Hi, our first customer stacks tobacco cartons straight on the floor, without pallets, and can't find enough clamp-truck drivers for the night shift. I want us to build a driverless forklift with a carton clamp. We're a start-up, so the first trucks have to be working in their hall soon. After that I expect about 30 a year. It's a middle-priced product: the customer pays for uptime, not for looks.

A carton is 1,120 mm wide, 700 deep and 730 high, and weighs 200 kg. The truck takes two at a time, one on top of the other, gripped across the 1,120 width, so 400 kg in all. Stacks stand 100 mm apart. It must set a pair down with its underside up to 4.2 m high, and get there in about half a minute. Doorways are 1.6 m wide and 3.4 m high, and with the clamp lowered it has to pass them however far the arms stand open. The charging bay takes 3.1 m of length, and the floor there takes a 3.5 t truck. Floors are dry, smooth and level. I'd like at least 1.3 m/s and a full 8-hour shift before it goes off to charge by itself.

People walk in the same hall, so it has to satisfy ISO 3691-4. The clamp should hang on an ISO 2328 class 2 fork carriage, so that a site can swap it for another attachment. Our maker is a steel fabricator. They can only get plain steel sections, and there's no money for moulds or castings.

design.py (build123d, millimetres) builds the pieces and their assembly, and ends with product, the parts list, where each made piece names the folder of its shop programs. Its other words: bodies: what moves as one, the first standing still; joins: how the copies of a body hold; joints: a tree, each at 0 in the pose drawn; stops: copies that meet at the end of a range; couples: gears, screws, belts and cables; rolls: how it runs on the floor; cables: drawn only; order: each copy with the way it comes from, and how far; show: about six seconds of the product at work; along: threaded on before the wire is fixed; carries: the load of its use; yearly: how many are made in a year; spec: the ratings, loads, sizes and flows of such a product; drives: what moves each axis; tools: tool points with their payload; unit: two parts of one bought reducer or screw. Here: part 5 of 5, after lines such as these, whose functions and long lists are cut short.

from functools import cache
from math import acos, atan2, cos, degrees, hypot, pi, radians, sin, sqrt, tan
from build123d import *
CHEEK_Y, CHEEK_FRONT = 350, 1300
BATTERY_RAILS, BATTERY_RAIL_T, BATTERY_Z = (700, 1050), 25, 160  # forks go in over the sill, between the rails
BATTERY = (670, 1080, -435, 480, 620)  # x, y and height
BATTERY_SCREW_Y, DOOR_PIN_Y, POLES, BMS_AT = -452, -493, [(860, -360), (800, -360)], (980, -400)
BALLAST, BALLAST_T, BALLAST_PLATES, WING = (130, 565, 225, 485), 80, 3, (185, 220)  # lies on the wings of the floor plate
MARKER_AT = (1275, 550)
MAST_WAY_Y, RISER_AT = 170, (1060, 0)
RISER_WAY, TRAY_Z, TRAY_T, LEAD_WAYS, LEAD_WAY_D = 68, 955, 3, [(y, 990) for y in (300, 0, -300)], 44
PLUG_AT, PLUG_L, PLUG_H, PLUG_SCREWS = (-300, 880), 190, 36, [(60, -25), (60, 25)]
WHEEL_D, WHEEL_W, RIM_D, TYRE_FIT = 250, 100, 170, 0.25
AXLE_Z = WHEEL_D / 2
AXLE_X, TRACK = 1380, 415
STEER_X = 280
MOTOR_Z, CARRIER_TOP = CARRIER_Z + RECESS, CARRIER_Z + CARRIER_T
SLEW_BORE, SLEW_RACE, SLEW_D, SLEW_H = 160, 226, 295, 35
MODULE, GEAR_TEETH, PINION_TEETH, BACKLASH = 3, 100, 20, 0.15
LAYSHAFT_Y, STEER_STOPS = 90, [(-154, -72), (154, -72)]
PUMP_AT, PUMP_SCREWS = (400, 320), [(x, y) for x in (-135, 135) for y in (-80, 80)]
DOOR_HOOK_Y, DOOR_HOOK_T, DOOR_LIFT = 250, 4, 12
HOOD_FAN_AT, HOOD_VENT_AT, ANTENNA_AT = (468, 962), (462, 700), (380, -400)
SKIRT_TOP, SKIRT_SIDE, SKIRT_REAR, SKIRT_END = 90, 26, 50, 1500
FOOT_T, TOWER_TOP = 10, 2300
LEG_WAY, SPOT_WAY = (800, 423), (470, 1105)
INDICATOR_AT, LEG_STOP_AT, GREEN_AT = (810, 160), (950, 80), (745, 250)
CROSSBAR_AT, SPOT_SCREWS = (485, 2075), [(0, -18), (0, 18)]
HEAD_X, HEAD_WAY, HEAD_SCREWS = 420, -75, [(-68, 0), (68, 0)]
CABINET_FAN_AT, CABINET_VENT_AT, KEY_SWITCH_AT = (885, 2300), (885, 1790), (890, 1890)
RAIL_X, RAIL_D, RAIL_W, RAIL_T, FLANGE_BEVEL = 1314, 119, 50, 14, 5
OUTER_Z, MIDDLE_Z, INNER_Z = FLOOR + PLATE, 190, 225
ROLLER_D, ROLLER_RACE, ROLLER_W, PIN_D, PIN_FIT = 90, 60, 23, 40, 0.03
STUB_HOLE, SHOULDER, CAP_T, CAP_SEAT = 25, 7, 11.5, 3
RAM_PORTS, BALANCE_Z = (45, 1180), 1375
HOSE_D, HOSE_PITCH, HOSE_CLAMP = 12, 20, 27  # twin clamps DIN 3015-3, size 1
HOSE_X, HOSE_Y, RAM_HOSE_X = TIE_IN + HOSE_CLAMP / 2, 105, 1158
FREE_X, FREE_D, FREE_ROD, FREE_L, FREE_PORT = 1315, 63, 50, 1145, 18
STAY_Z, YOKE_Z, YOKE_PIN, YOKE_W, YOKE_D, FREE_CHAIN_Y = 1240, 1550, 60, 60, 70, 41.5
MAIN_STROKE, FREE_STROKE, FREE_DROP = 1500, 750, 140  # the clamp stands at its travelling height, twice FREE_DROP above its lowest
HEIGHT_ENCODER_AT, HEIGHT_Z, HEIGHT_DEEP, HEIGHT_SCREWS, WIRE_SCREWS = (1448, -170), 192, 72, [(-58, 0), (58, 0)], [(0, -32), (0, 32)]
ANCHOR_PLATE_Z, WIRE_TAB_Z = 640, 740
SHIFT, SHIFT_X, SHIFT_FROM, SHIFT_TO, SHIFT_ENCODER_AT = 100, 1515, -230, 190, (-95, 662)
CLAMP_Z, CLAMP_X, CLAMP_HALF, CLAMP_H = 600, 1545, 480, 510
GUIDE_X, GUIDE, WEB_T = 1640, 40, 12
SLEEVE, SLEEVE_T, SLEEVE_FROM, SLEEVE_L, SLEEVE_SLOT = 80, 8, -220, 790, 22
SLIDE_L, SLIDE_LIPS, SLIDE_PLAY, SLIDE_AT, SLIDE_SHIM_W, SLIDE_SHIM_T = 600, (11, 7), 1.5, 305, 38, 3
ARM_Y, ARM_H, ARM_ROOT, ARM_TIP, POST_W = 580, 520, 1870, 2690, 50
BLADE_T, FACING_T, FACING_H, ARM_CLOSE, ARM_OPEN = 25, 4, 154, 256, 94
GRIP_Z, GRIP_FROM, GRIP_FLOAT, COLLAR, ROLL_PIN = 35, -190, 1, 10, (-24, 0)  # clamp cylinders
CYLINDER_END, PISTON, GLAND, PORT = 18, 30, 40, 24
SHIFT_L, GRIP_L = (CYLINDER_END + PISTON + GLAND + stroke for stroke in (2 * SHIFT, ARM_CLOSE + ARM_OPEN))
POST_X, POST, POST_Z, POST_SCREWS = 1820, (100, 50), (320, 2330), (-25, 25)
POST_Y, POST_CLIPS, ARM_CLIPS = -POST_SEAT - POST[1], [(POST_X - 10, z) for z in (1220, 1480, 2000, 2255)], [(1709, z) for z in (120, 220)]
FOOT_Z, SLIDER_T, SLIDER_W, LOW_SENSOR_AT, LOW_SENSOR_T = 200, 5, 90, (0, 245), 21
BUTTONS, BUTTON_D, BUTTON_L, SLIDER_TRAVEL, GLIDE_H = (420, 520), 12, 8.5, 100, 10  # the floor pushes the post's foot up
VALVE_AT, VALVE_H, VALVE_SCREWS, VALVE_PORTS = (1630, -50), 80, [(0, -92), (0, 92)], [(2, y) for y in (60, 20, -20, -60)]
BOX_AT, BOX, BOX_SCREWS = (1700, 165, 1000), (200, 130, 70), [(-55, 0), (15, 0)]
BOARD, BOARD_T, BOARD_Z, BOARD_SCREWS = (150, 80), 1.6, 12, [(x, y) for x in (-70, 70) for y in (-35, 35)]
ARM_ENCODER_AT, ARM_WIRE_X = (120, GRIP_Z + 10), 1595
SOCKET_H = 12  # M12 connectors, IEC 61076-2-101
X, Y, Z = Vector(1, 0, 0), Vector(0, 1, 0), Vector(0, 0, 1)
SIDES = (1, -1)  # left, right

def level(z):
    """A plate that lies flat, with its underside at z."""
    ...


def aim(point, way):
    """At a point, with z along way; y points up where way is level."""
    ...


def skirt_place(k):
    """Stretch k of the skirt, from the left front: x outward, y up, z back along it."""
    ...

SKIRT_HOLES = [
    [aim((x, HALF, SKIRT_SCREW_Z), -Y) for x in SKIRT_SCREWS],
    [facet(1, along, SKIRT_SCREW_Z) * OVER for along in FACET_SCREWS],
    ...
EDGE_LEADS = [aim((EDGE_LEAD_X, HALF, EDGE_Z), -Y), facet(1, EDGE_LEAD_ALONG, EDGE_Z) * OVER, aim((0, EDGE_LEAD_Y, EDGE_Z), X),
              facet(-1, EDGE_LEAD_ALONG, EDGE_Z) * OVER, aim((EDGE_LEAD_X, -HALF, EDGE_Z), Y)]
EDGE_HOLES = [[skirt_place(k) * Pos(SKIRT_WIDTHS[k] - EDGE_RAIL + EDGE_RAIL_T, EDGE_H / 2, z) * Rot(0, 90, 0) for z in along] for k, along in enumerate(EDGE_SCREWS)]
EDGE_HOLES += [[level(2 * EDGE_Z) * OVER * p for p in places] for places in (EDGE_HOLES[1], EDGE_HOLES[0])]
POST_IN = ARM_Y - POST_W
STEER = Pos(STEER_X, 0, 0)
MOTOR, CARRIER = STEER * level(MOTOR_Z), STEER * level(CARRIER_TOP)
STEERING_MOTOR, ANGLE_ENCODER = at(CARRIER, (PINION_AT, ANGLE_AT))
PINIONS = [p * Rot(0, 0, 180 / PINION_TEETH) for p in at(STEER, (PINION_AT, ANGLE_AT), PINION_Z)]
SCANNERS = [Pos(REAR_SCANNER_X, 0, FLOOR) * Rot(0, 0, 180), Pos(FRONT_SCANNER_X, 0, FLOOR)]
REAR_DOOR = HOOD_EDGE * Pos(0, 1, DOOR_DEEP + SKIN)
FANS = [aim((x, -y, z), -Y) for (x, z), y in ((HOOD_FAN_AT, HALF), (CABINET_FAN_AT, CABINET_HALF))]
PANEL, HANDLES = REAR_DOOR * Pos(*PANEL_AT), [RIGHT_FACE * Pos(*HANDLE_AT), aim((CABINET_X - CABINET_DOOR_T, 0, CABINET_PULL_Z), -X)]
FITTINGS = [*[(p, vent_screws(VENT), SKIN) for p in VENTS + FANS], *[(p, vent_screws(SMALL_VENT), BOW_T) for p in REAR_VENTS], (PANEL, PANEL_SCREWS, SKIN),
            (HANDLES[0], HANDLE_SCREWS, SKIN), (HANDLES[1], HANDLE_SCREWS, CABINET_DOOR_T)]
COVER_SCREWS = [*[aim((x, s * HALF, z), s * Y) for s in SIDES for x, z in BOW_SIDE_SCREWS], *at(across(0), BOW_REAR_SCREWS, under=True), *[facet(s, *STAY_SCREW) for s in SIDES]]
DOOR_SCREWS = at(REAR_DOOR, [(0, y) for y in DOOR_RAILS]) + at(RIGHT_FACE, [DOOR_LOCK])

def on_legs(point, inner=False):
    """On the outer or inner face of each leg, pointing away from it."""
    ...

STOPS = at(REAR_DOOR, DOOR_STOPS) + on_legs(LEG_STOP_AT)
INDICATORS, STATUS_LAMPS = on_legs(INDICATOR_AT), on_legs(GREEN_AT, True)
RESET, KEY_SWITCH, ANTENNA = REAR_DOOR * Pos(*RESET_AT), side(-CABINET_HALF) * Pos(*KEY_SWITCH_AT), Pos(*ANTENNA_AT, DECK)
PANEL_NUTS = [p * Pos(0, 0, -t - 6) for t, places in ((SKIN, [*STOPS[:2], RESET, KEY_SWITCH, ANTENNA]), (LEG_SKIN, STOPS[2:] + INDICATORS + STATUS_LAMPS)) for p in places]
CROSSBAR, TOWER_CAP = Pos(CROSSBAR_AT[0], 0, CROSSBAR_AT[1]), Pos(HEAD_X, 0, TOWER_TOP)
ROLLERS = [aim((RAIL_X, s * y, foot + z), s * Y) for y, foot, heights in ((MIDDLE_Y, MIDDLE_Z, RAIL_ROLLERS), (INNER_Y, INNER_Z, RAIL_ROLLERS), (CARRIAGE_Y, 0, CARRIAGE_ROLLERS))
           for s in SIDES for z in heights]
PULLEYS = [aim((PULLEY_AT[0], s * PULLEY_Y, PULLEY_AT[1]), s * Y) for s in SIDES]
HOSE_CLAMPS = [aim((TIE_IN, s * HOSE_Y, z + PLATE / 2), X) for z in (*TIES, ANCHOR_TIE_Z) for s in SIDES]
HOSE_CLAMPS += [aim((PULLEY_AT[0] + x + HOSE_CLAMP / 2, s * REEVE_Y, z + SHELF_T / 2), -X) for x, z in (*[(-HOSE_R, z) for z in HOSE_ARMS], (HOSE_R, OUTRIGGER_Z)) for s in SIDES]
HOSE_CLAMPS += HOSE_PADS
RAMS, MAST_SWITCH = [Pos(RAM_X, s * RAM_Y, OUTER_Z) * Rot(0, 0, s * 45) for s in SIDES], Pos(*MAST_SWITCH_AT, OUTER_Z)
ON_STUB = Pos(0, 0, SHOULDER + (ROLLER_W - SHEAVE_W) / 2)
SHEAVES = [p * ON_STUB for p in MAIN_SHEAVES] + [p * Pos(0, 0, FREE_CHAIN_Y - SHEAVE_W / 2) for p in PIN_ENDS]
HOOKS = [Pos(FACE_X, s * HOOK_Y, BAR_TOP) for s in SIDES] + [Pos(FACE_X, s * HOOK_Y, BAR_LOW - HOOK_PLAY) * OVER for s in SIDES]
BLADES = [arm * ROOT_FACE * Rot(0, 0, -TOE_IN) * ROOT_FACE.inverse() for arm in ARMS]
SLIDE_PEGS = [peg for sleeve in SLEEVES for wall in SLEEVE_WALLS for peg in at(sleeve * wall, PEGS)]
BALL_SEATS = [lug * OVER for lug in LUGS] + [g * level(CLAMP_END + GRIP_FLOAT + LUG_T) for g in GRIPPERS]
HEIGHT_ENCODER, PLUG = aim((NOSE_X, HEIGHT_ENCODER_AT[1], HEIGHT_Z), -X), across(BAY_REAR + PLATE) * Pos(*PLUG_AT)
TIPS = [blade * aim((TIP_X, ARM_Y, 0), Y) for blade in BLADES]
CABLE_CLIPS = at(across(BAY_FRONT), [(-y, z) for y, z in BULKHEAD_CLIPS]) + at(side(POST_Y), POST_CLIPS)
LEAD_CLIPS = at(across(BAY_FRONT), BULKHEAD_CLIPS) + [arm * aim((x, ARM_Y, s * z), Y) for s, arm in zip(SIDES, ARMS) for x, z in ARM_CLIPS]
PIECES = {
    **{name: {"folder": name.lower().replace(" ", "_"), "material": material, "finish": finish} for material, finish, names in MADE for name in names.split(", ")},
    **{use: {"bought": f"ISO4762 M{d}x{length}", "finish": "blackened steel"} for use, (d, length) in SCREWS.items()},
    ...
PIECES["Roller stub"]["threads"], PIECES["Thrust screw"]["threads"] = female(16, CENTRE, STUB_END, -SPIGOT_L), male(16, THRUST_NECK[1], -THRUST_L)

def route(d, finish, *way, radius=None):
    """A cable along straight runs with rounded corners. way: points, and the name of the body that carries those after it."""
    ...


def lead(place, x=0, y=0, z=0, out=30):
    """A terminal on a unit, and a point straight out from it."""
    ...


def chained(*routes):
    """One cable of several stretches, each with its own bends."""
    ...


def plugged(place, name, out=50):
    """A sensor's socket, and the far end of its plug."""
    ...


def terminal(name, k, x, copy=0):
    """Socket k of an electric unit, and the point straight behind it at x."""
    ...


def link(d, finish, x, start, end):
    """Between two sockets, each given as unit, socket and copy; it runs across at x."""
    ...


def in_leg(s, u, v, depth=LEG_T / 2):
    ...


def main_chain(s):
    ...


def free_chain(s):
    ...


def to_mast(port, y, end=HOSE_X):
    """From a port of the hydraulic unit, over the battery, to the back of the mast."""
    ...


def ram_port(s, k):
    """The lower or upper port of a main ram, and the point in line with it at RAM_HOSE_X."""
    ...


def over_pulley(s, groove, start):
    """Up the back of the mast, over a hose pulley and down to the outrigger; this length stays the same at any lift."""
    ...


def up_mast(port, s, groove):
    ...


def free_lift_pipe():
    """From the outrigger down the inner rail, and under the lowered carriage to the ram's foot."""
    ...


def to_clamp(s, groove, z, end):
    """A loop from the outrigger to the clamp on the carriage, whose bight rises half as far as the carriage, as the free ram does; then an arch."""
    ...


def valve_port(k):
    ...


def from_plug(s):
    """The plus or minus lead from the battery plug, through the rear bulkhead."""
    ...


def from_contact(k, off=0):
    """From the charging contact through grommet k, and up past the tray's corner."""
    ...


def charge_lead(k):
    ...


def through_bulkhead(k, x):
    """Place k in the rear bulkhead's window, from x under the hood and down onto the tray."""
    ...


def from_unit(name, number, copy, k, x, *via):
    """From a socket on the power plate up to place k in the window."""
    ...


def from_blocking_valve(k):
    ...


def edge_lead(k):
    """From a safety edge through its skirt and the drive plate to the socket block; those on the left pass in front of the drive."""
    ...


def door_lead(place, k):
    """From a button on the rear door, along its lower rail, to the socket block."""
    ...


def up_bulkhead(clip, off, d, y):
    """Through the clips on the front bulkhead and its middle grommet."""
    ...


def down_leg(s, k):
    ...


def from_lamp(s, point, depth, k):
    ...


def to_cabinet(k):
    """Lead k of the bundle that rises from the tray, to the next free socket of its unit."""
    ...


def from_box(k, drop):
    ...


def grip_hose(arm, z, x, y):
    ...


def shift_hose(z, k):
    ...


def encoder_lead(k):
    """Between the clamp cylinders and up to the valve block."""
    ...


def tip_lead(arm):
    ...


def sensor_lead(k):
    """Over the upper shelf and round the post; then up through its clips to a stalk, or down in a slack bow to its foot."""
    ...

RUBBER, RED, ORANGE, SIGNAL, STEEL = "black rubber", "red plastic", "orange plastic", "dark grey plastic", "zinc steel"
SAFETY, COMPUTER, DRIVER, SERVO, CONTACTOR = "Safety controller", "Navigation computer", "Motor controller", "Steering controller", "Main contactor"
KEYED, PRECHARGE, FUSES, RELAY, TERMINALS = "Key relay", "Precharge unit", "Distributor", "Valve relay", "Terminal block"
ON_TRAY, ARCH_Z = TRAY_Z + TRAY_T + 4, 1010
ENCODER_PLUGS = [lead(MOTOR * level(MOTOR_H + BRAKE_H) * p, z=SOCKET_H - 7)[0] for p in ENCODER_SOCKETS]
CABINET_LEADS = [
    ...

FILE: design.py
    (5, SIGNAL, COMPUTER, [*lead(PANEL, z=-25, out=-40), (265, 360, 1030), *through_bulkhead(12, 265)]),
    (5, SIGNAL, "Radio", [lead(ANTENNA, z=-20)[0], *through_bulkhead(10, ANTENNA_AT[0])]),
    # Also from there: supply of the lift valves, key, precharge unit, hood fan, and the blocking valve's coil and switch
    (5, RED, RELAY, from_unit(DRIVER, 2, 1, 14, 532, (100, 1045))),
    (5, RED, TERMINALS, from_unit(KEYED, 0, 0, 15, 524, (117, 1055))),
    (5, SIGNAL, SAFETY, from_unit(PRECHARGE, 2, 0, 16, 510, (-232, 1060))),
    (4, RED, FUSES, [*lead(FANS[0], z=-55, out=-150), (HOOD_FAN_AT[0], -305, 1060), *through_bulkhead(17, HOOD_FAN_AT[0])]),
    (5, RED, RELAY, from_blocking_valve(0)),
    (5, SIGNAL, SAFETY, from_blocking_valve(1)),
    # From the battery bay: BMS, charging relay
    (6, SIGNAL, COMPUTER, [*lead(Pos(*BMS_AT, BATTERY_Z + BATTERY[4]), z=SOCKET_H - 7, out=60), (BMS_AT[0], -475, 900), (BMS_AT[0], -475, ON_TRAY + 20), (1000, -380, ON_TRAY)]),
    (5, SIGNAL, SAFETY, [*from_contact(0, -5.5), (1030, 300, ON_TRAY)]),
    # From the tower: lamps and stop buttons, navigation scanner, spot lamp
    *[(5, SIGNAL, SAFETY, from_lamp(s, point, depth, k)) for s in SIDES for k, (point, depth) in enumerate(((GREEN_AT, 40), (INDICATOR_AT, 20), (LEG_STOP_AT, 32)))],
    (6, SIGNAL, COMPUTER, [plugged(TOWER_CAP * level(FOOT_T), "Navigation scanner")[0], (HEAD_X, HEAD_WAY, TOWER_TOP + FOOT_T + 40), (HEAD_X, HEAD_WAY, TOWER_TOP - 20),
                           in_leg(-1, 450, 1150), in_leg(-1, 790, 300), in_leg(-1, 860, 150), *down_leg(-1, 3)]),
    (5, SIGNAL, SAFETY, [(CROSSBAR_AT[0] - 15, 33, CROSSBAR_AT[1] + 66), in_leg(1, *SPOT_WAY), in_leg(1, 790, 300), in_leg(1, 860, 150), *down_leg(1, 3)]),
    # From the front: scanner, height encoder, mast switch, marker lamps
    (6, SIGNAL, SAFETY, [*plugged(SCANNERS[1], "Safety scanner", 65), (1390, 120, 85), (1345, 27, 85), *up_bulkhead(LEAD_CLIPS[0], 0, 6, 7)]),
    (5, SIGNAL, SAFETY, [*plugged(HEIGHT_ENCODER, "Height encoder", 60), (1320, -45, 85), *up_bulkhead(CABLE_CLIPS[0], 2.2, 10, 0)]),
    (4, SIGNAL, SAFETY, [*plugged(MAST_SWITCH, "Mast switch", 65), *up_bulkhead(CABLE_CLIPS[0], -2.6, 10, -7)]),
    *[(4, SIGNAL, SAFETY, [(MARKER_AT[0], s * CHEEK_Y, MARKER_AT[1]), (MARKER_AT[0], s * 330, MARKER_AT[1]), (1155, y, 700), (1155, y, z), (1090, y, z), (1080, s * 220, ON_TRAY)])
      for s, (y, z) in zip(SIDES, LEAD_WAYS[::2])],
]
CABLES = [
    *[chain(s) for chain in (main_chain, free_chain) for s in SIDES],
    # Main rams, with a steel balance pipe between their throttled upper ports; free-lift ram; clamp pressure and return; clamp and side-shift cylinders
    *[route(HOSE_D, RUBBER, *to_mast(port, ram_port(s, 0)[1].Y, RAM_HOSE_X), *ram_port(s, 0)[::-1]) for port, s in ((0, 1), (-1, -1))],
    route(HOSE_D, STEEL, *ram_port(1, 1), *[(RAM_HOSE_X, ram_port(s, 1)[1].Y, BALANCE_Z) for s in SIDES], *ram_port(-1, 1)[::-1]),
    up_mast(1, 1, 0), free_lift_pipe(),
    chained(up_mast(2, 1, 1), to_clamp(1, 1, ARCH_Z, valve_port(0))), chained(up_mast(-2, -1, 0), to_clamp(-1, 0, ARCH_Z, valve_port(3))),
    grip_hose(0, PORT, 1752, -115), grip_hose(0, GRIP_L - 2 * PORT, 1752, 15), grip_hose(1, PORT, 1775, -20), grip_hose(1, GRIP_L - 2 * PORT, 1765, -80),
    shift_hose(PORT, 2), shift_hose(SHIFT_L - 2 * PORT, 1),
    # Battery and charging contact
    *[route(14, finish, (*pole, BATTERY_Z + BATTERY[4] + 25), (*pole, PLUG_AT[1] + s * 20), lead(PLUG, -60, s * 20, PLUG_H)[0]) for finish, pole, s in zip((RED, RUBBER), POLES, SIDES)],
    route(14, RED, *from_plug(1), (480, 200, 1010), *terminal("Fuse holder", 0, 480)[::-1]),
    route(14, RUBBER, *from_plug(-1), (420, 120, 1040), *terminal("Fuse block", 1, 420)[::-1]),
    route(11, RED, *charge_lead(0), (450, 215, 1020), *terminal("Fuse holder", 1, 450)[::-1]),
    route(11, RUBBER, *charge_lead(1), (400, 230, 1060), (400, 90, 1040), *terminal("Fuse block", 2, 400)[::-1]),
    # On the power plate
    link(14, RED, 510, ("Fuse holder", 2), (CONTACTOR, 0)), link(14, RED, 510, (CONTACTOR, 2), (CONTACTOR, 0, 1)), link(14, RED, 510, (CONTACTOR, 2, 1), ("Fuse block", 4)),
    link(16, RED, 500, ("Fuse block", 0), (DRIVER, 4, 1)), link(16, RED, 490, ("Fuse block", 5), (DRIVER, 4)), link(9, RED, 520, ("Fuse block", 6), (SERVO, 2)),
    link(6, SIGNAL, 535, (SERVO, 0), (DRIVER, 6)), link(6, SIGNAL, 535, (DRIVER, 0), (DRIVER, 6, 1)),
    # Key relay: plus, minus, converter, the three key inputs; precharge
    link(6, RED, 548, ("Fuse holder", 3), (KEYED, 2)), link(6, RUBBER, 556, ("Fuse block", 3), (KEYED, 3)), link(8, RED, 530, (KEYED, 4), ("Converter", 0)),
    *[link(4, RED, 550, (KEYED, k), end) for k, end in ((1, (DRIVER, 5, 1)), (5, (DRIVER, 5)), (6, (SERVO, 1)))],
    link(4, RED, 565, (KEYED, 7), (PRECHARGE, 0)), link(4, RED, 565, (PRECHARGE, 1), ("Fuse block", 7)),
    # Motors, encoder, valves, safety edges and the rear door's buttons
    route(18, ORANGE, *terminal(DRIVER, 0, PUMP_AT[0], 1), (PUMP_AT[0], PUMP_AT[1] - 75, 915)),
    route(18, ORANGE, *terminal(DRIVER, 1, 450), (STEER_X, 0, 915), "steered drive", (STEER_X, 0, 790), (STEER_X + 135, 0, 760), (STEER_X + 92, 0, MOTOR_Z + 280), (STEER_X + 92, 0, MOTOR_Z + 240)),
    route(6, SIGNAL, *terminal(DRIVER, 2, STEER_X - 25), "steered drive", ENCODER_PLUGS[1] + 60 * Z, ENCODER_PLUGS[1]),
    route(11, ORANGE, *terminal(SERVO, 3, 350), *lead(STEERING_MOTOR, z=260, out=100)[::-1]),
    route(7, SIGNAL, *terminal(DRIVER, 1, 370, 1), (370, 120, 780), (PUMP_AT[0], 140, 660), (PUMP_AT[0], PUMP_AT[1] - 130, 660)),
    *[edge_lead(k) for k in range(len(EDGE_LEADS))], *[door_lead(place, k) for k, place in enumerate((STOPS[1], STOPS[0], RESET))],
    # To the cabinet, and in it
    *[to_cabinet(k) for k in range(len(CABINET_LEADS))],
    link(6, SIGNAL, 878, (SAFETY, 26), (COMPUTER, 4)), link(6, SIGNAL, 908, (COMPUTER, 5), ("Radio", 2)), link(5, SIGNAL, 985, (COMPUTER, 6), (TERMINALS, 3)), link(5, SIGNAL, 918, (SAFETY, 25), (RELAY, 2)),
    link(7, RED, 898, (FUSES, 2), (RELAY, 3)), link(4, RED, 888, (FUSES, 3), ("Radio", 1)), link(7, RED, 955, (FUSES, 4), (SAFETY, 27)), link(6, RED, 1000, (FUSES, 5), (COMPUTER, 7)),
    link(5, RED, 965, (FUSES, 6), (TERMINALS, 4)), link(6, RED, 915, (RELAY, 4), (TERMINALS, 1)),
    route(4, RED, *lead(FANS[1], z=-55, out=-40), *terminal(FUSES, 7, CABINET_FAN_AT[0])[::-1]),
    *[route(5, finish, *lead(KEY_SWITCH, x, z=-40, out=-30), *terminal(*end, KEY_SWITCH_AT[0] + x)[::-1]) for finish, x, end in ((SIGNAL, -5, (SAFETY, 29)), (RED, 5, (TERMINALS, 2)))],
    # Mast cable and clamp
    chained(over_pulley(-1, 1, [*terminal(TERMINALS, 5, 940), (960, -90, 2335), (*RISER_AT, 2335), (*RISER_AT, 2475), (1110, -350, 2490)]), to_clamp(-1, 1, 1110, (1722, -100, 1100)),
            route(HOSE_D, RUBBER, "clamp", (1722, -100, 1095), (1722, -100, BOX_AT[2]), (1722, BOX_AT[1] - BOARD[0] / 2 + 5, BOX_AT[2]), radius=90)),
    route(6, RUBBER, *from_box(0, 36), (1722, 55, 899), (1650, 70, 899), (1650, VALVE_AT[1] + 80, 899)),
    *[encoder_lead(k) for k in range(3)], tip_lead(0), tip_lead(1), *[sensor_lead(k) for k in range(3)],
    # The encoders' wires
    route(1, "steel", (*HEIGHT_ENCODER_AT, HEIGHT_Z + 50), "carriage", (*HEIGHT_ENCODER_AT, WIRE_TAB_Z)),
    route(1, "steel", "clamp", (SHIFT_X, SHIFT_ENCODER_AT[0] - 25, SHIFT_ENCODER_AT[1]), "carriage", (SHIFT_X, SHIFT_FROM, SHIFT_ENCODER_AT[1])),
    *[route(1, "steel", "clamp", (ARM_WIRE_X, s * (ARM_ENCODER_AT[0] + 25), CLAMP_Z + s * ARM_ENCODER_AT[1]), body, (ARM_WIRE_X, s * POST_IN, CLAMP_Z + s * ARM_ENCODER_AT[1]))
      for s, body in zip(SIDES, ("left arm", "right arm"))],
]


# Bodies, joins and order of assembly

def n(names, *numbers):
    """Copies by number: n("Hook, Hook liner", 1, 2). Without numbers, the first."""
    return [f"{name}-{k}" for name in names.split(", ") for k in numbers or (1,)]


def upto(last, first=1):
    return range(first, last + 1)


def join(how, first, others):
    return [[first, other, how] for other in others]


def put(what, way, travel=100):
    return {"put": what, "from": list(way), "travel": travel}


def in_moves(what, *moves):
    """Goes in by several straight moves, given from its place outward."""
    return {"put": what, "path": [list(move) for move in moves]}


def each(name, places, travel=60, first=1):
    """Puts each copy on along the z of its place."""
    return [put(n(name, first + k), Plane(place).z_dir, travel) for k, place in enumerate(places)]


def paired(name, travel=100, first=1, count=1):
    """Puts count copies on from the left, and as many from the right."""
    return [put(n(name, *range(first + k * count, first + (k + 1) * count)), s * Y, travel) for k, s in enumerate(SIDES)]


def group(name, first, steps, way, travel):
    return [{"group": name, "steps": [{"put": first}, *steps]}, put([f"@{name}"], way, travel)]


def rollers(first):
    outside = [put(n(names, k, k + 1), s * Y, 50) for names in ("Circlip", "Thrust screw") for k, s in zip((first, first + 2), SIDES)]
    return [*[put(n("Mast roller, Mast roller inner ring", first + k), SIDES[k // 2] * Y, 50) for k in range(4)], *outside,
            *[put(n("Lock screw", k, k + 1), -s * Y, 40) for k, s in zip((first, first + 2), SIDES)]]


def tensioners(first):
    two = first, first + 1
    return [*[step for k in two for step in group(f"tensioner {k}", n("Chain tensioner", k), [put(n("Adjusting nut", k), -Z, 90)], Z, 80)],
            put(n("Adjusting nut", first + 4, first + 5), -Z, 60), put(n("Lock nut", *two), -Z, 45), put(n("Split pin", *two), -X, 30)]


def clipped(name, way, *numbers):
    """Cable clips or lead clips, and their screws."""
    return [put(n(name, *numbers), way, 30), put(n("Clip screw", *[k + len(CABLE_CLIPS) * (name == "Lead clip") for k in numbers]), way, 30)]


def edged(k, name, edge, way):
    """Stretch k of the skirt with its edge rail, and the safety edge drawn in lead first; the plug goes through its hole before the edge covers it."""
    first = sum(len(places) for places in EDGE_HOLES[:k]) + 1
    return group(name.lower(), n(name), [put([edge.replace("safety edge", "edge rail")], Plane(skirt_place(k)).x_dir, 60), *each("Edge screw", EDGE_HOLES[k], 40, first),
                                         put([edge], SIDES[k > 1] * Plane(skirt_place(k)).z_dir, SKIRT_END)], way, 100)


def washered(name, *numbers):
    """Cover screws or door screws, each on its washer."""
    before = len(COVER_SCREWS) * (name == "Door screw")
    ways = [Plane((COVER_SCREWS + DOOR_SCREWS)[before + k - 1]).z_dir for k in numbers]
    return [step for k, way in zip(numbers, ways) for step in group(f"{name.lower()} {k}", n(name, k), [put(n("Cover washer", before + k), -way, 30)], way, 40)]

def fitting(copy, k, *further):
    way = Plane(FITTINGS[k][0]).z_dir
    return [put([copy], way, 80), in_moves(n("Fitting screw", 2 * k + 1, 2 * k + 2), -70 * way, *further)]


def ringed(copy, k):
    way = Plane(PANEL_NUTS[k - 1]).z_dir
    return [put([copy], way, 60), put(n("Fixing ring", k), -way, 38)]


def status_lamp(k):
    """Its ring goes in through the hand hole beside it."""
    lamp, hand_hole = Plane(STATUS_LAMPS[k - 1]), on_legs(INDICATOR_AT, True)[k - 1]
    return [put(n("Status lamp", k), lamp.z_dir, 60), in_moves(n("Fixing ring", 9 + k), -26 * lamp.z_dir, hand_hole.position - lamp.origin, 100 * lamp.z_dir)]


def load_wheel(k):
    way = SIDES[k - 1] * Y
    rings = "Wheel bearing outer ring, Wheel bearing inner ring"
    return [*group(f"load wheel {k}", n("Wheel hub", k), [put(n("Tyre", k), way, 120), put(n(rings, 2 * k - 1), -way), put(n("Bearing spacer", k), way), put(n(rings, 2 * k), way),
                                                          put(n("Wheel spacer", 2 * k - 1), -way), put(n("Wheel axle", k), -way, 190), put(n("Wheel spacer", 2 * k), way),
                                                          put(n("Axle keeper", k), -way, 30), put(n("Axle screw", 3 * k), -way, 30)], -Z, 260),
            put(n("Axle screw", 3 * k - 2, 3 * k - 1), -way, 30)]


def leg_steps(k):
    out = Plane(INDICATORS[k - 1]).z_dir
    return [put(n("Leg inner skin", k), out), put(n("Leg rear strip", k), out), put(n(("Left leg strip", "Right leg strip")[k - 1]), out), put(n("Leg outer skin", k), SIDES[k - 1] * Y),
            put(n("Tower foot", k), -Z)]


def sheave(k, way):
    return group(f"sheave {k}", n("Chain sheave", k), [put(n("Sheave bush", k), way, 40)], way, 45)


BALL_END = "Conical seat, Spherical washer, Cylinder nut, Cylinder split pin"


def ball_end(k):
    *stack, pin = n(BALL_END, k)
    return [*[put([copy], Plane(BALL_SEATS[k - 1]).z_dir, 45) for copy in stack], put([pin], X, 45)]


def arm_parts(k):
    return (n("Arm post, Arm blade, Arm conduit, Tip sensor, Clamp rod", k) + n("Arm sleeve, Arm gusset, Tip screw", 2 * k - 1, 2 * k) + n("Grip facing", *upto(3 * k, 3 * k - 2))
            + n("Arm slide", *upto(4 * k, 4 * k - 3)) + n("Slide shim", *upto(6 * k, 6 * k - 5)) + n("Slide peg", *upto(12 * k, 12 * k - 11)) + n(BALL_END, k + 2)
            + n("Grease nipple", 2 * k + 3, 2 * k + 4) + n("Lead clip", 2 * k + 1, 2 * k + 2) + n("Clip screw", 2 * k + 7, 2 * k + 8))


def arm_steps(k):
    out, two = SIDES[k - 1] * Y, (2 * k - 1, 2 * k)
    return [*group(f"arm {k}", n("Arm post", k), [
        put(n("Arm blade", k), X), put(n("Arm sleeve", *two), -X), put(n("Arm gusset", *two), X), put(n("Arm conduit", k), out), put(n("Grip facing", *upto(3 * k, 3 * k - 2)), -out),
        put(n("Slide shim", *upto(6 * k, 6 * k - 5)), -out, SLIDE_L + 30), put(n("Arm slide", *upto(4 * k, 4 * k - 3)), -out, SLIDE_L + 30),
        *each("Slide peg", SLIDE_PEGS[12 * k - 12:12 * k], 20, 12 * k - 11), put(n("Grease nipple", 2 * k + 3, 2 * k + 4), X, 20), *clipped("Lead clip", out, 2 * k + 1, 2 * k + 2),
        put(n("Tip sensor", k), out), put(n("Tip screw", *two), Plane(TIPS[k - 1]).z_dir)], out, SLEEVE_L), *ball_end(k + 2)]


WELDS = [
    ("Floor plate-1", n("Rear bulkhead, Front bulkhead, Nose plate, Nose sill, Left wall, Right wall") + n("Battery rail, Axle plate", 1, 2)),
    ("Rear bulkhead-1", n("Drive plate, Deck, Cable tray, Left wall, Right wall")), ("Nose sill-1", n("Nose plate") + n("Axle plate", 1, 2)),
    ("Front bulkhead-1", n("Deck, Cable tray, Left wall, Right wall, Charge box") + n("Axle plate", *upto(4)) + n("Cheek, Wheel guard", 1, 2)),
    ("Left wall-1", n("Drive plate, Hood ledge, Wheel guard")), ("Right wall-1", n("Drive plate") + n("Hood ledge, Wheel guard", 2)),
    *[(f"Wheel guard-{k}", n("Axle plate", k, k + 2) + n("Cheek", k)) for k in (1, 2)],
    ("Drive plate-1", n("Steering stop", 1, 2) + n("Carrier pad", 1, 2, 3)), ("Deck-1", n("Lock lug, Cable riser")), ("Lock lug-1", n("Door boss", 3)), ("Charge box-1", n("Charge box cap")),
    ("Rear cover-1", n("Rear brow, Tail strip")), ("Tail strip-1", n("Scanner shelf") + n("Corner stay", 1, 2)), *[(f"Tail bracket-{k}", n("Rear cover, Scanner shelf")) for k in (1, 2)],
    *[(f"Door rail-{k}", n("Hood") + n("Door boss", k)) for k in (1, 2)], ("Rear door-1", n("Door hook", 1, 2)), ("Cabinet door-1", n("Cabinet hook", 1, 2)),
    *[(skin, n("Leg rear strip, Tower foot", k) + n(strip) + n("Tower cap")) for k, strip in ((1, "Left leg strip"), (2, "Right leg strip")) for skin in n("Leg inner skin, Leg outer skin", k)],
    ("Tower crossbar-1", n("Leg inner skin", 1, 2)), ("Cabinet shell-1", n("Cabinet floor, Cabinet roof")),
    *[(rail, n("Mast base, Bracket tie, Mast tie, Anchor tie")) for rail in n("Outer rail", 1, 2)], ("Bracket tie-1", n("Mast bracket", 1, 2)),
    *[(f"Outer rail-{k}", n("Hose arm", k, k + 2) + n("Outer flange", 2 * k - 1, 2 * k)) for k in (1, 2)], *[(f"Bracket rib-{k}", n("Outer rail, Mast bracket", k)) for k in (1, 2)],
    *[(f"Lift rail-{k}", n("Middle foot") + n("Mast crown", k) + n("Roller stub, Lift flange", 2 * k - 1, 2 * k)) for k in (1, 2)],
    *[(f"Lift rail-{k}", n("Inner foot") + n("Roller stub, Lift flange", 2 * k - 1, 2 * k)) for k in (3, 4)],
    *[(f"Lift flange-{2 * k}", n("Cylinder stay") + n("Inner tie", 1, 2)) for k in (3, 4)], *[(f"Lift flange-{2 * k - 1}", n("Hose outrigger", k - 2)) for k in (3, 4)],
    *[(f"Pulley bracket-{k}", n("Mast crown", k) + n("Sheave stub", 2 + k)) for k in (1, 2)], ("Sheave beam-1", n("Head bar") + n("Sheave stub", 1, 2)),
    *[(f"Carriage plate-{k}", n("Anchor plate") + n("Carriage bar", 1, 2) + n("Roller stub", 7 + 2 * k, 8 + 2 * k)) for k in (1, 2)],
    ("Shift anchor-1", n("Carriage bar", 1, 2)), ("Carriage bar-1", n("Wire tab") + n("Hose pad", 3, 4)), ("Lift flange-5", n("Hose pad", 1, 2)),
    ("Clamp plate-1", n("Shift lug, Lower shelf, Upper shelf") + n("Guide web, Lug cheek", *upto(4))), *[(f"Cylinder lug-{k}", n("Lug cheek", 2 * k - 1, 2 * k)) for k in (1, 2)],
    *[(f"Guide web-{k}", n("Guide bar", k)) for k in upto(4)], *[(f"Arm sleeve-{k}", n("Arm gusset", k)) for k in upto(4)],
    *[(f"Arm post-{k}", n("Arm blade", k) + n("Arm sleeve, Arm gusset", 2 * k - 1, 2 * k)) for k in (1, 2)],
    *[(f"Arm blade-{k}", n("Arm conduit", k)) for k in (1, 2)],
    ("Backrest plate-1", n("Backrest upright", 1, 2)), ("Sensor post-1", n("Sensor stalk", 1, 2)),
]

CHASSIS_STEPS = [
    {"put": n("Floor plate")}, put(n("Battery rail", 1, 2), Z), put(n("Rear bulkhead, Front bulkhead"), Z), put(n("Cable tray"), Z, 200),
    put(n("Drive plate"), -X), put(n("Steering stop", 1, 2), -Z), put(n("Carrier pad", 1, 2, 3), Z),
    *paired("Axle plate"), *paired("Axle plate", first=3), put(n("Nose plate"), X), put(n("Nose sill"), X), put(n("Wheel guard", 1, 2), X, 400), put(n("Cheek", 1, 2), X, 400),
    *group("left wall", n("Left wall"), [put(n("Hood ledge", 1), -Y)], Y, 100), *group("right wall", n("Right wall"), [put(n("Hood ledge", 2), Y)], -Y, 100),
    *group("deck", n("Deck"), [put(n("Lock lug"), -Z), put(n("Door boss", 3), -Y), put(n("Cable riser"), Z)], Z, 100),
    put(n("Charge box"), X), put(n("Charge box cap"), Z), put(n("Charge grommet", 1, 2), -X, 40), put(n("Charging contact"), -Z, 230), put(n("Contact screw", 1, 2), Z, 30), *paired("Marker lamp", 40),
    put(n("Rear bulkhead grommet", 1, 2, 3), -X, 40), put(n("Front bulkhead grommet", 1, 2) + n("Deck grommet", 3, 4, 5), X, 40), put(n("Deck grommet, Scanner grommet", 1, 2), Z, 40),
    put(n("Grommet"), -Z, 40), *clipped("Cable clip", X, 1, 2), *clipped("Lead clip", X, 1, 2), put(n("Door magnet"), -Y, 50), put(n("Reflector"), X, 30),
    in_moves(n("Battery plug"), 60 * X, -400 * Y), in_moves(n("Plug screw", 1, 2), 60 * X, -400 * Y), put(n("Height encoder"), Z, 120), in_moves(n("Wire encoder screw", 1, 2), -20 * X, 120 * Z),
    put(n("Door pin, Mast dowel", 1, 2), Z, 30), *edged(0, "Left skirt", "Side safety edge-1", Y), *edged(4, "Right skirt", "Side safety edge-2", -Y),
    *each("Skirt screw", SKIRT_HOLES[0] + SKIRT_HOLES[4], 30), *load_wheel(1), *load_wheel(2),
]
DRIVE_STEPS = [
    *[put(n("Ballast plate", 2 * k - 1, 2 * k), -X, 600) for k in upto(BALLAST_PLATES)], put(n("Ballast screw", *upto(4)), Z, 350),
    *group("steered drive", n("Gearbox case, Gearbox input, Gearbox layshaft, Gearbox output"), [
        *group("drive wheel", n("Drive rim"), [put(n("Tyre", 3), -Y, 120)], -Y, 200), put(n("Wheel screw", *upto(5)), -Y, 120),
        put(n("Steering gear"), Z), put(n("Slewing inner ring, Slewing outer ring"), Z), put(n("Traction stator, Traction rotor"), Z), put(n("Drive screw", *upto(6)), Z, 350),
        put(n("Brake magnet, Brake disc"), Z), put(n("Brake screw", 1, 2, 3), Z), put(n("Motor encoder"), Z), put(n("Encoder screw", 1, 2), Z),
        put(n("Drive carrier"), Z, 400), put(n("Slewing screw", *upto(6)), Z), put(n("Steering motor, Steering shaft"), Z, 120), put(n("Steering screw", *upto(4)), Z),
        put(n("Angle encoder, Angle encoder shaft"), Z, 120), put(n("Encoder screw", 3, 4), Z),
        put(n("Steering pinion", 1, 2), -Z, 50), put(n("Pinion washer", 1, 2), -Z, 30), put(n("Pinion screw", 1, 2), -Z, 30)], Z, 1100),
    put(n("Carrier screw", 1, 2, 3), Z), put(n("Power plate"), Z, 620), put(n("Power plate screw", *upto(4)), -X, 40),
    put(n("Motor controller, Main contactor", 1, 2) + n("Steering controller, Fuse holder, Fuse block, Key relay, Precharge unit, Converter, Socket block"), -X), put(n("Unit screw", *upto(22)), -X),
    put(n("Hydraulic unit"), Z, 750), put(n("Pump screw", *upto(4)), Z),
    in_moves(n("Battery"), 15 * Z, -1050 * Y), put(n("Battery screw", 1, 2), Z, 50),
]
CARRIAGE_STEPS = [
    *paired("Carriage plate"), *paired("Roller stub", 30, 9, 2), put(n("Carriage bar", 1, 2), X), put(n("Shift anchor"), X), put(n("Wire tab") + n("Hose pad", 3, 4), -X), *rollers(9),
    put(n("Chain anchor", 3, 4), Z, 60), put(n("Anchor nut", 3, 4), -Z, 40), put(n("Hose clamp", 15, 16), -X), put(n("Hose screw", 15, 16), -X),
    in_moves(n("Shift barrel, Shift rod"), 50 * Y, 100 * X), put(n("Shift nut"), -Y, 40),
]
MAST_STEPS = [
    *group("outer mast", n("Mast base"), [put(n("Outer rail", 1, 2), Z), put(n("Outer flange", *upto(4)), Z), put(n("Bracket tie, Mast tie, Anchor tie"), -X), *paired("Bracket rib"), *paired("Mast bracket"),
                                          *paired("Hose arm"), *paired("Hose arm", first=3), *each("Hose clamp", HOSE_CLAMPS[:10], 250), *each("Hose screw", HOSE_CLAMPS[:10], 250),
                                          put(n("Mast switch"), Z), put(n("Switch screw", 1, 2), Z)], Z, 1100),
    in_moves(n("Mast foot screw", *upto(4)), 250 * Z, 500 * X), put(n("Bracket shim", 1, 2), Z, 300), *paired("Mast bracket screw", 60),
    put(n("Safety scanner", 2), Z, 220), put(n("Scanner screw", 3, 4), Z, 30),
    *[put(n("Lift barrel, Lift rod", k), Z, 2400) for k in (1, 2)], *paired("Ram screw", 60),
    *group("lift frames", n("Middle foot"), [
        put(n("Lift rail", 1, 2), Z), put(n("Lift flange", *upto(4)), Z), put(n("Mast crown", 1, 2), -X), *paired("Pulley bracket"), *paired("Roller stub", 30, 1, 2), *paired("Sheave stub", 30, 3), *rollers(1),
        *group("inner mast", n("Inner foot"), [
            put(n("Lift rail", 3, 4), Z), put(n("Lift flange", *upto(8, 5)), Z), put(n("Cylinder stay") + n("Inner tie", 1, 2), -X, 150), put(n("Hose outrigger, Hose pad", 1, 2), X), *paired("Roller stub", 30, 5, 2), *rollers(5),
            *each("Hose clamp", HOSE_CLAMPS[10:14], first=11), *each("Hose screw", HOSE_CLAMPS[10:14], first=11),
            put(n("Chain anchor", 1, 2), Z, 60), put(n("Anchor nut", 1, 2), -Z, 40), *tensioners(3),
            put(n("Free lift barrel, Free lift rod"), Z, 2900), put(n("Barrel screw"), -Z, 60),
            *group("carriage", n("Anchor plate"), CARRIAGE_STEPS, Z, 2750),
            *group("ram head", n("Ram yoke"), [put(n("Sheave pin"), Y, 130), put(n("Set screw"), X, 30), *sheave(3, Y), *sheave(4, -Y), *paired("Thrust washer", 20), *paired("Circlip", 20, 13),
                                               *paired("Chain keeper", 40, 3)], Z, 1800)], Z, 2900),
        *group("sheave beam", n("Sheave beam"), [put(n("Head bar"), Z), put(n("Sheave stub", 1, 2), X), *sheave(1, X), *sheave(2, X), put(n("Thrust cap", 1, 2), X), put(n("Cap screw", 1, 2), X),
                                                 put(n("Chain keeper", 1, 2), -X, 60)], -X, 100),
        put(n("Beam screw", *upto(4)), -X, 60), *paired("Hose pulley", 50), *paired("Thrust cap", 40, 3), *paired("Cap screw", 40, 3), *paired("Pulley cap", 20)], Z, 2900),
    put(n("Rod screw", 1, 2), Z, 90), *tensioners(1),
]
CLAMP_STEPS = [
    *group("clamp", n("Clamp plate"), [
        *[step for k in (1, 2) for step in group(f"cylinder anchor {k}", n("Cylinder lug", k), [put(n("Lug cheek", 2 * k - 1, 2 * k), X, 120)], X, 100)],
        *[step for k in (2, 4, 1, 3) for step in (put(n("Guide web", k), X), put(n("Guide bar", k), X))], put(n("Shift lug"), -X),
        put(n("Lower shelf"), -Z), put(n("Upper shelf"), Z),
        *[step for k, hook in enumerate(HOOKS, 1) for step in group(f"hook {k}", n("Hook", k), [put(n("Hook liner", k), X, 40), put(n("Liner peg, Grease nipple", k), Plane(hook).z_dir, 50)], -X, 60)],
        put(n("Hook screw", *upto(8)), -X, 80), put(n("Wire encoder", 1, 2), X, 150), put(n("Wire encoder screw", *upto(6, 3)), X, 30),
        put(n("Wire encoder", 3), -X), put(n("Wire encoder screw", 7, 8), -X, 30),
        *[put(n("Clamp barrel, Clamp rod", k), s * Y, 800) for k, s in zip((1, 2), SIDES)], *ball_end(1), *ball_end(2),
        *arm_steps(1), *arm_steps(2), put(n("Valve block"), Z), put(n("Valve screw", 1, 2), Z),
        *group("junction box", n("Junction box"), [put(n("Valve board"), X), put(n("Board screw", *upto(4)), X), put(n("Junction box lid"), X), put(n("Lid screw", *upto(4)), X),
                                                   put(n("Box stand"), -X), put(n("Box screw", 1, 2), -X, 30)], Z, 100), put(n("Stand screw", 1, 2), Z, 40),
        *group("sensor post", n("Sensor post"), [put(n("Sensor stalk", 1, 2), -Y), put(n("Load sensor", 1, 2), X), put(n("Sensor screw", *upto(4)), -Z, 30),
                                                 *clipped("Cable clip", -Y, *upto(6, 3))], -Y, 50),
        put(n("Post screw", *upto(4)), -Y, 80), put(n("Post plug"), Z, 30),
        *group("post foot", n("Post foot"), [put(n("Floor glide"), -Z, 20), put(n("Low sensor"), -Y), put(n("Low sensor screw", 1, 2), -Y, 40)], -Y, 80),
        put(n("Guide button", 1, 2), -Y, 20), put(n("Button screw", 1, 2), -Y, 30),
        *group("backrest", n("Backrest plate"), [put(n("Backrest upright", 1, 2), -X), put(n("Upright plug", 1, 2), Z, 60)], X, 800), put(n("Backrest screw", *upto(4)), X, 40)], Y, 600),
    put(n("Shift nut", 2), Y, 40),
]
COVER_STEPS = [
    *group("cabinet", n("Cabinet shell"), [
        put(n("Clinch nut", *upto(10, 7)), X, 20), put(n("Cabinet floor"), -Z), put(n("Cabinet roof"), Z), put(n("Entry plate"), Z, 20),
        put(n("Cable gland"), Z, 30), in_moves(n("Gland nut"), -40 * Z, -400 * X),
        *fitting("Outlet filter-2", 1, -200 * X), *fitting("Filter fan-2", 3, -200 * X), *ringed("Key switch-1", 4)], -X, 100),
    put(n("Spacer sleeve", *upto(4)), -X, 400), put(n("Cabinet plate"), -X, 400), put(n("Cabinet screw", *upto(4)), -X, 50),
    put(n("Navigation computer, Safety controller, Radio, Distributor, Valve relay, Terminal block"), -X, 400), put(n("Unit screw", *upto(34, 23)), -X, 30),
    {"group": "cabinet door", "steps": [{"put": n("Cabinet door")}, put(n("Cabinet hook", 1, 2), X), *fitting("Door handle-2", 8)]},
    in_moves(["@cabinet door"], DOOR_LIFT * Z, -100 * X), put(n("Cabinet door screw", *upto(4)), -X, 30),
    *group("rear cover", n("Rear cover"), [
        *[put(n("Clinch nut", *upto(3 * k, 3 * k - 2)), -s * Y, 20) for k, s in zip((1, 2), SIDES)], put(n("Rear brow"), Z), put(n("Tail strip"), -Z), put(n("Scanner shelf"), X, 200),
        put(n("Tail bracket, Corner stay", 1, 2), X, 200), *washered("Cover screw", 9, 10),
        *edged(1, "Left corner skirt", "Corner safety edge-1", -X), *edged(3, "Right corner skirt", "Corner safety edge-2", -X), *edged(2, "Rear skirt", "Rear safety edge-1", -X),
        *each("Tail screw", sum(SKIRT_HOLES[1:4], []), 25),
        *fitting("Rear vent-1", 4), *fitting("Rear vent-2", 5), put(n("Safety scanner"), X, 200), put(n("Scanner screw", 1, 2), Z, 30)], -X, 200),
    *washered("Cover screw", *upto(8)),
    *group("hood", n("Hood"), [put(n("Door rail", 1, 2), -X), put(n("Door boss", 1, 2), Plane(REAR_DOOR).z_dir), *fitting("Outlet filter-1", 0), *fitting("Filter fan-1", 2),
                               *ringed("Antenna-1", 5)], Z, 600), put(n("Hood screw", *upto(4)), Z, 30),
    {"group": "rear door", "steps": [{"put": n("Rear door")}, put(n("Door hook", 1, 2), -Plane(REAR_DOOR).z_dir), *ringed("Emergency stop button-1", 1), *ringed("Emergency stop button-2", 2),
                                     *ringed("Reset button-1", 3), *fitting("Control panel-1", 6)]},
    in_moves(["@rear door"], DOOR_LIFT * Plane(REAR_DOOR).y_dir, 100 * Plane(REAR_DOOR).z_dir), *washered("Door screw", 1, 2),
    {"group": "battery door", "steps": [{"put": n("Battery door")}, *fitting("Door handle-1", 7)]},
    in_moves(["@battery door"], DOOR_LIFT * Z, -80 * Y), *washered("Door screw", 3),
    *group("tower", n("Tower crossbar"), [
        *leg_steps(1), *leg_steps(2), put(n("Tower cap"), Z),
        *status_lamp(1), *status_lamp(2), *[step for k, copy in enumerate(n("Emergency stop button", 3, 4) + n("Indicator lamp", 1, 2), 6) for step in ringed(copy, k)],
        *each("Leg cover", STATUS_LAMPS, 30), *[put(n("Leg cover screw", *upto(4 * k, 4 * k - 3)), Plane(STATUS_LAMPS[k - 1]).z_dir, 20) for k in (1, 2)],
        put(n("Lamp grommet"), Plane(STATUS_LAMPS[0]).z_dir, 20), put(n("Spot lamp"), -X), put(n("Spot screw", 1, 2), -Z, 60), put(n("Navigation scanner, Head grommet"), Z), put(n("Head screw", 1, 2), Z, 30)], Z, 30),
    put(n("Tower screw", *upto(8)), Z, 30),
]
ON_STUBS = "Roller stub, Mast roller inner ring, Circlip, Thrust screw, Lock screw"
STAGES = ("middle mast", "inner mast", "carriage")
ON_FLOOR = FOOT_Z - GLIDE_H  # how far the clamp comes down before the post's foot lands


def hinge(name, on, place, **more):
    return {"name": name, "type": "hinge", "on": on, "moves": name, "at": list(place.position), "axis": list(Plane(place).z_dir), **more}


def slide(name, on, moves, point, axis, travel, **more):
    return {"name": name, "type": "slide", "on": on, "moves": moves, "at": point, "axis": list(axis), "range": travel, **more}


product = {
    "name": "Autonomous counterbalance forklift (AGV) with carton clamp",
    "yearly": 30,
    "pieces": PIECES,
    "bodies": {
        "chassis": n("Floor plate"),
        **{name: n("Wheel hub, Tyre", k) + n("Wheel bearing outer ring", 2 * k - 1, 2 * k) for k, name in ((1, "left wheel"), (2, "right wheel"))},
        "steered drive": n("Slewing inner ring, Steering gear, Gearbox case, Traction stator, Brake magnet, Motor encoder") + n("Drive screw", *upto(6))
                         + n("Brake screw", 1, 2, 3) + n("Encoder screw", 1, 2),
        "drive wheel": n("Gearbox output, Drive rim") + n("Tyre", 3) + n("Wheel screw", *upto(5)),
        "layshaft": n("Gearbox layshaft"),
        "traction rotor": n("Traction rotor, Gearbox input, Brake disc"),
        "steering pinion": n("Steering shaft, Steering pinion, Pinion washer, Pinion screw"),
        "encoder pinion": n("Angle encoder shaft") + n("Steering pinion, Pinion washer, Pinion screw", 2),
        "middle mast": n("Middle foot, Sheave beam, Head bar") + n("Mast crown, Lift rail, Lift rod, Rod screw, Pulley bracket, Chain keeper", 1, 2)
                       + n(f"Lift flange, Beam screw, Sheave stub, Thrust cap, Cap screw, {ON_STUBS}", *upto(4)),
        "inner mast": n("Inner foot, Cylinder stay, Free lift barrel, Barrel screw") + n("Inner tie, Hose outrigger, Hose pad, Chain anchor, Anchor nut", 1, 2) + n(f"Lift flange, {ON_STUBS}", *upto(8, 5))
                      + n("Lift rail, Chain tensioner, Lock nut, Split pin", 3, 4) + n("Adjusting nut", 3, 4, 7, 8) + n("Hose clamp, Hose screw", *upto(14, 11)),
        "free ram": n("Free lift rod, Ram yoke, Sheave pin, Set screw") + n("Thrust washer", 1, 2) + n("Circlip", 13, 14) + n("Chain keeper", 3, 4),
        **{f"roller {k}": n("Mast roller", k) for k in upto(12)},
        **{f"sheave {k}": n("Chain sheave, Sheave bush", k) for k in upto(4)},
        **{f"pulley {k}": n("Hose pulley, Pulley cap", k) for k in (1, 2)},
        "carriage": n("Anchor plate, Shift anchor, Shift barrel, Shift nut, Wire tab") + n("Carriage plate, Carriage bar", 1, 2) + n(ON_STUBS, *upto(12, 9))
                    + n("Chain anchor, Anchor nut, Hose pad", 3, 4) + n("Hose clamp, Hose screw", 15, 16),
        "clamp": n("Clamp plate, Shift lug, Shift rod, Lower shelf, Upper shelf, Backrest plate, Sensor post, Post plug, Valve block, Box stand, Junction box, Junction box lid, Valve board")
                 + n(f"Cylinder lug, Clamp barrel, {BALL_END}, Backrest upright, Upright plug, Sensor stalk, Load sensor, Guide button, Button screw, Valve screw, Stand screw, Box screw", 1, 2)
                 + n("Hook, Hook liner, Liner peg, Grease nipple, Guide web, Guide bar, Lug cheek, Backrest screw, Post screw, Sensor screw, Board screw, Lid screw", *upto(4)) + n("Hook screw", *upto(8))
                 + n("Shift nut", 2) + n("Wire encoder", 1, 2, 3) + n("Wire encoder screw", *upto(8, 3)) + n("Cable clip, Clip screw", *upto(6, 3)),
        "sensor slide": n("Post foot, Floor glide, Low sensor") + n("Low sensor screw", 1, 2),
        "left arm": arm_parts(1),
        "right arm": arm_parts(2),
    },
    "joins": [
        *[seam for first, others in WELDS for seam in join("weld", first, others)],  # MAG fillet welds; the arm blades and the flanges of the mast rails are welded right through
        *[[hub, tyre, "press"] for hub, tyre in zip(n("Wheel hub", 1, 2) + n("Drive rim"), n("Tyre", 1, 2, 3))],
        *[[f"Wheel hub-{(k + 1) // 2}", f"Wheel bearing outer ring-{k}", "press"] for k in upto(4)],
        *[[f"Chain sheave-{k}", f"Sheave bush-{k}", "press"] for k in upto(4)],
        *[[f"Hose pulley-{k}", f"Pulley cap-{k}", "press"] for k in (1, 2)],
        *[[f"Battery rail-{k}", f"Door pin-{k}", "press"] for k in (1, 2)],
        *[[f"Hook-{k}", f"Liner peg-{k}", "press"] for k in upto(4)],
        *join("press", "Floor plate-1", n("Mast dowel", 1, 2)), *join("press", "Sheave beam-1", n("Chain keeper", 1, 2)), *join("press", "Ram yoke-1", n("Chain keeper", 3, 4)),
        # Clinch nuts are pressed until the sheet flows into their undercut
        *join("press", "Rear cover-1", n("Clinch nut", *upto(6))), *join("press", "Cabinet shell-1", n("Clinch nut", *upto(10, 7))),
        ["Sensor post-1", "Post plug-1", "press"], *[[f"Backrest upright-{k}", f"Upright plug-{k}", "press"] for k in (1, 2)],
        *[[f"Arm blade-{(k + 2) // 3}", f"Grip facing-{k}", "glue"] for k in upto(6)],
        *[[rail, edge, "press"] for rail, edge in zip(n("Side edge rail, Corner edge rail", 1, 2) + n("Rear edge rail"),
                                                        n("Side safety edge, Corner safety edge", 1, 2) + n("Rear safety edge"))],
        ["Nose plate-1", "Reflector-1", "glue"], ["Battery door-1", "Door magnet-1", "magnet"], ["Cabinet floor-1", "Entry plate-1", "snap"],
    ],
    "joints": [
        hinge("steering", "chassis", MOTOR * level(-SLEW_H / 2), moves="steered drive", range=[-90, 90]),
        *[hinge(name, "chassis", place * level(60)) for name, place in zip(("steering pinion", "encoder pinion"), PINIONS)],
        hinge("traction", "steered drive", aim((STEER_X, 72, AXLE_Z), Y), moves="drive wheel"),
        hinge("layshaft", "steered drive", STEER * Pos(0, LAYSHAFT_Y, WHEEL_D - 15)),
        hinge("traction rotor", "steered drive", MOTOR),
        *[hinge(name, "chassis", aim((AXLE_X, s * TRACK, AXLE_Z), Y)) for s, name in zip(SIDES, ("left wheel", "right wheel"))],
        slide("main lift", "chassis", "middle mast", [RAIL_X, 0, MIDDLE_Z], Z, [0, MAIN_STROKE]),
        slide("inner lift", "middle mast", "inner mast", [RAIL_X, 0, INNER_Z], Z, [0, MAIN_STROKE]),
        slide("free lift", "inner mast", "free ram", [FREE_X, 0, YOKE_Z], Z, [-FREE_DROP, FREE_STROKE], after={"sensor slide": 2 * FREE_DROP - ON_FLOOR}),
        slide("carriage lift", "inner mast", "carriage", [RAIL_X, 0, CLAMP_Z], Z, [-2 * FREE_DROP, 2 * FREE_STROKE]),
        *[hinge(f"roller {k + 1}", STAGES[k // 4], place * level(SHOULDER + ROLLER_W / 2)) for k, place in enumerate(ROLLERS)],
        *[hinge(f"sheave {k}", "middle mast" if k < 3 else "free ram", place) for k, place in enumerate(SHEAVES, 1)],
        *[hinge(f"pulley {k}", "middle mast", place * ON_STUB) for k, place in enumerate(PULLEYS, 1)],
        slide("side shift", "carriage", "clamp", [SHIFT_X, 0, CLAMP_Z], Y, [-SHIFT, SHIFT]),
        slide("sensor slide", "clamp", "sensor slide", [POST_X, POST_Y, BUTTONS[0]], Z, [0, SLIDER_TRAVEL], holds_by="load"),
        *[slide(name, "clamp", name, [GUIDE_X, s * ARM_Y, CLAMP_Z + s * GRIP_Z], s * Y, [-ARM_CLOSE, ARM_OPEN]) for s, name in zip(SIDES, ("left arm", "right arm"))],
    ],
    "stops": [{"joint": "sensor slide", "at": end, "between": n("Post foot") + n("Guide button", k)} for end, k in ((0, 2), (SLIDER_TRAVEL, 1))],
    "couples": [
        *[{"follows": name, "drive": "steering", "ratio": -GEAR_TEETH / PINION_TEETH, "between": n("Steering pinion", k) + n("Steering gear")} for k, name in ((1, "steering pinion"), (2, "encoder pinion"))],
        {"follows": "layshaft", "drive": "traction", "ratio": 6.5, "between": n("Gearbox layshaft, Gearbox output"), "unit": True},
        {"follows": "traction rotor", "drive": "layshaft", "ratio": -4, "between": n("Gearbox input, Gearbox layshaft"), "unit": True},
        {"follows": "inner lift", "drive": "main lift", "ratio": 1, "cable": True},  # leaf chains over sheaves 1 and 2
        {"follows": "carriage lift", "drive": "free lift", "ratio": 2, "cable": True},  # over sheaves 3 and 4
    ],
    "rolls": {"along": [1, 0, 0], "wheels": [["traction", "Tyre-3"], ["left wheel", "Tyre-1"], ["right wheel", "Tyre-2"]], "driven_by": "traction"},
    "drives": [
        {"joint": "traction", "by": n("Traction stator, Traction rotor"), "rated": 195, "peak": 280, "speed": 690, "brake": True},
        {"joint": "steering", "by": n("Steering motor, Steering shaft"), "rated": 200, "peak": 400, "speed": 45},
        # Forces at 130 bar rated and 150 peak. Side shift and arms are rated less the friction of their slides: 0.15, greased at the nipples. Run dry (0.3), 3 kN of shift and 7 kN of grip are left.
        {"joint": "main lift", "by": n("Lift barrel, Lift rod"), "rated": 26000, "peak": 30000, "speed": 100, "brake": True},
        {"joint": "free lift", "by": n("Free lift barrel, Free lift rod"), "rated": 25000, "peak": 29000, "speed": 100, "brake": True},
        {"joint": "side shift", "by": n("Shift barrel, Shift rod"), "rated": 7400, "peak": 9300, "speed": 50, "brake": True},
        *[{"joint": name, "by": n("Clamp barrel, Clamp rod", k), "rated": 10000, "peak": 11500, "speed": 50, "brake": True} for k, name in ((1, "left arm"), (2, "right arm"))],
    ],
    "tools": [{"on": f"Grip facing-{k}", "at": list((blade * Pos(2340, ARM_Y - BLADE_T - FACING_T, s * 60)).position), "payload_kg": 200} for k, s, blade in zip((2, 5), SIDES, BLADES)],
    "carries": [{"on": n("Arm blade", 1, 2), "newtons": 3925}],
    "cables": CABLES,
    # Each frame is welded and painted whole before anything is screwed to it; chains, hoses and cables go in before the covers.
    # The mast's webs and flanges are placed one after the other here, but each rail is welded and milled before it joins its frame.
    "order": CHASSIS_STEPS + DRIVE_STEPS + MAST_STEPS + CLAMP_STEPS + COVER_STEPS,
    "show": [
        {"move": {"left arm": ARM_OPEN, "right arm": ARM_OPEN, "traction": 270, "free lift": -ON_FLOOR / 2}, "seconds": 1.1},
        {"move": {"free lift": -FREE_DROP, "sensor slide": 2 * FREE_DROP - ON_FLOOR}, "seconds": 0.3},
        {"move": {"left arm": -195, "right arm": -195}, "seconds": 0.8},
        {"move": {"free lift": -ON_FLOOR / 2, "sensor slide": 0}, "seconds": 0.3},
        {"move": {"free lift": FREE_STROKE, "traction": 0}, "seconds": 1.4},
        {"move": {"main lift": 800, "side shift": 80}, "seconds": 1.3},
        {"move": {"left arm": 0, "right arm": 0}, "seconds": 0.7},
        {"move": {"main lift": 0, "side shift": 0, "steering": 70}, "seconds": 1.1},
        {"move": {"free lift": 0, "steering": 0}, "seconds": 1.1},
    ],
    "spec": {"grams": 2800000, "size": [2770, 1190, 3010], "volts": 48, "watts": 1400, "run_hours": 8},
}
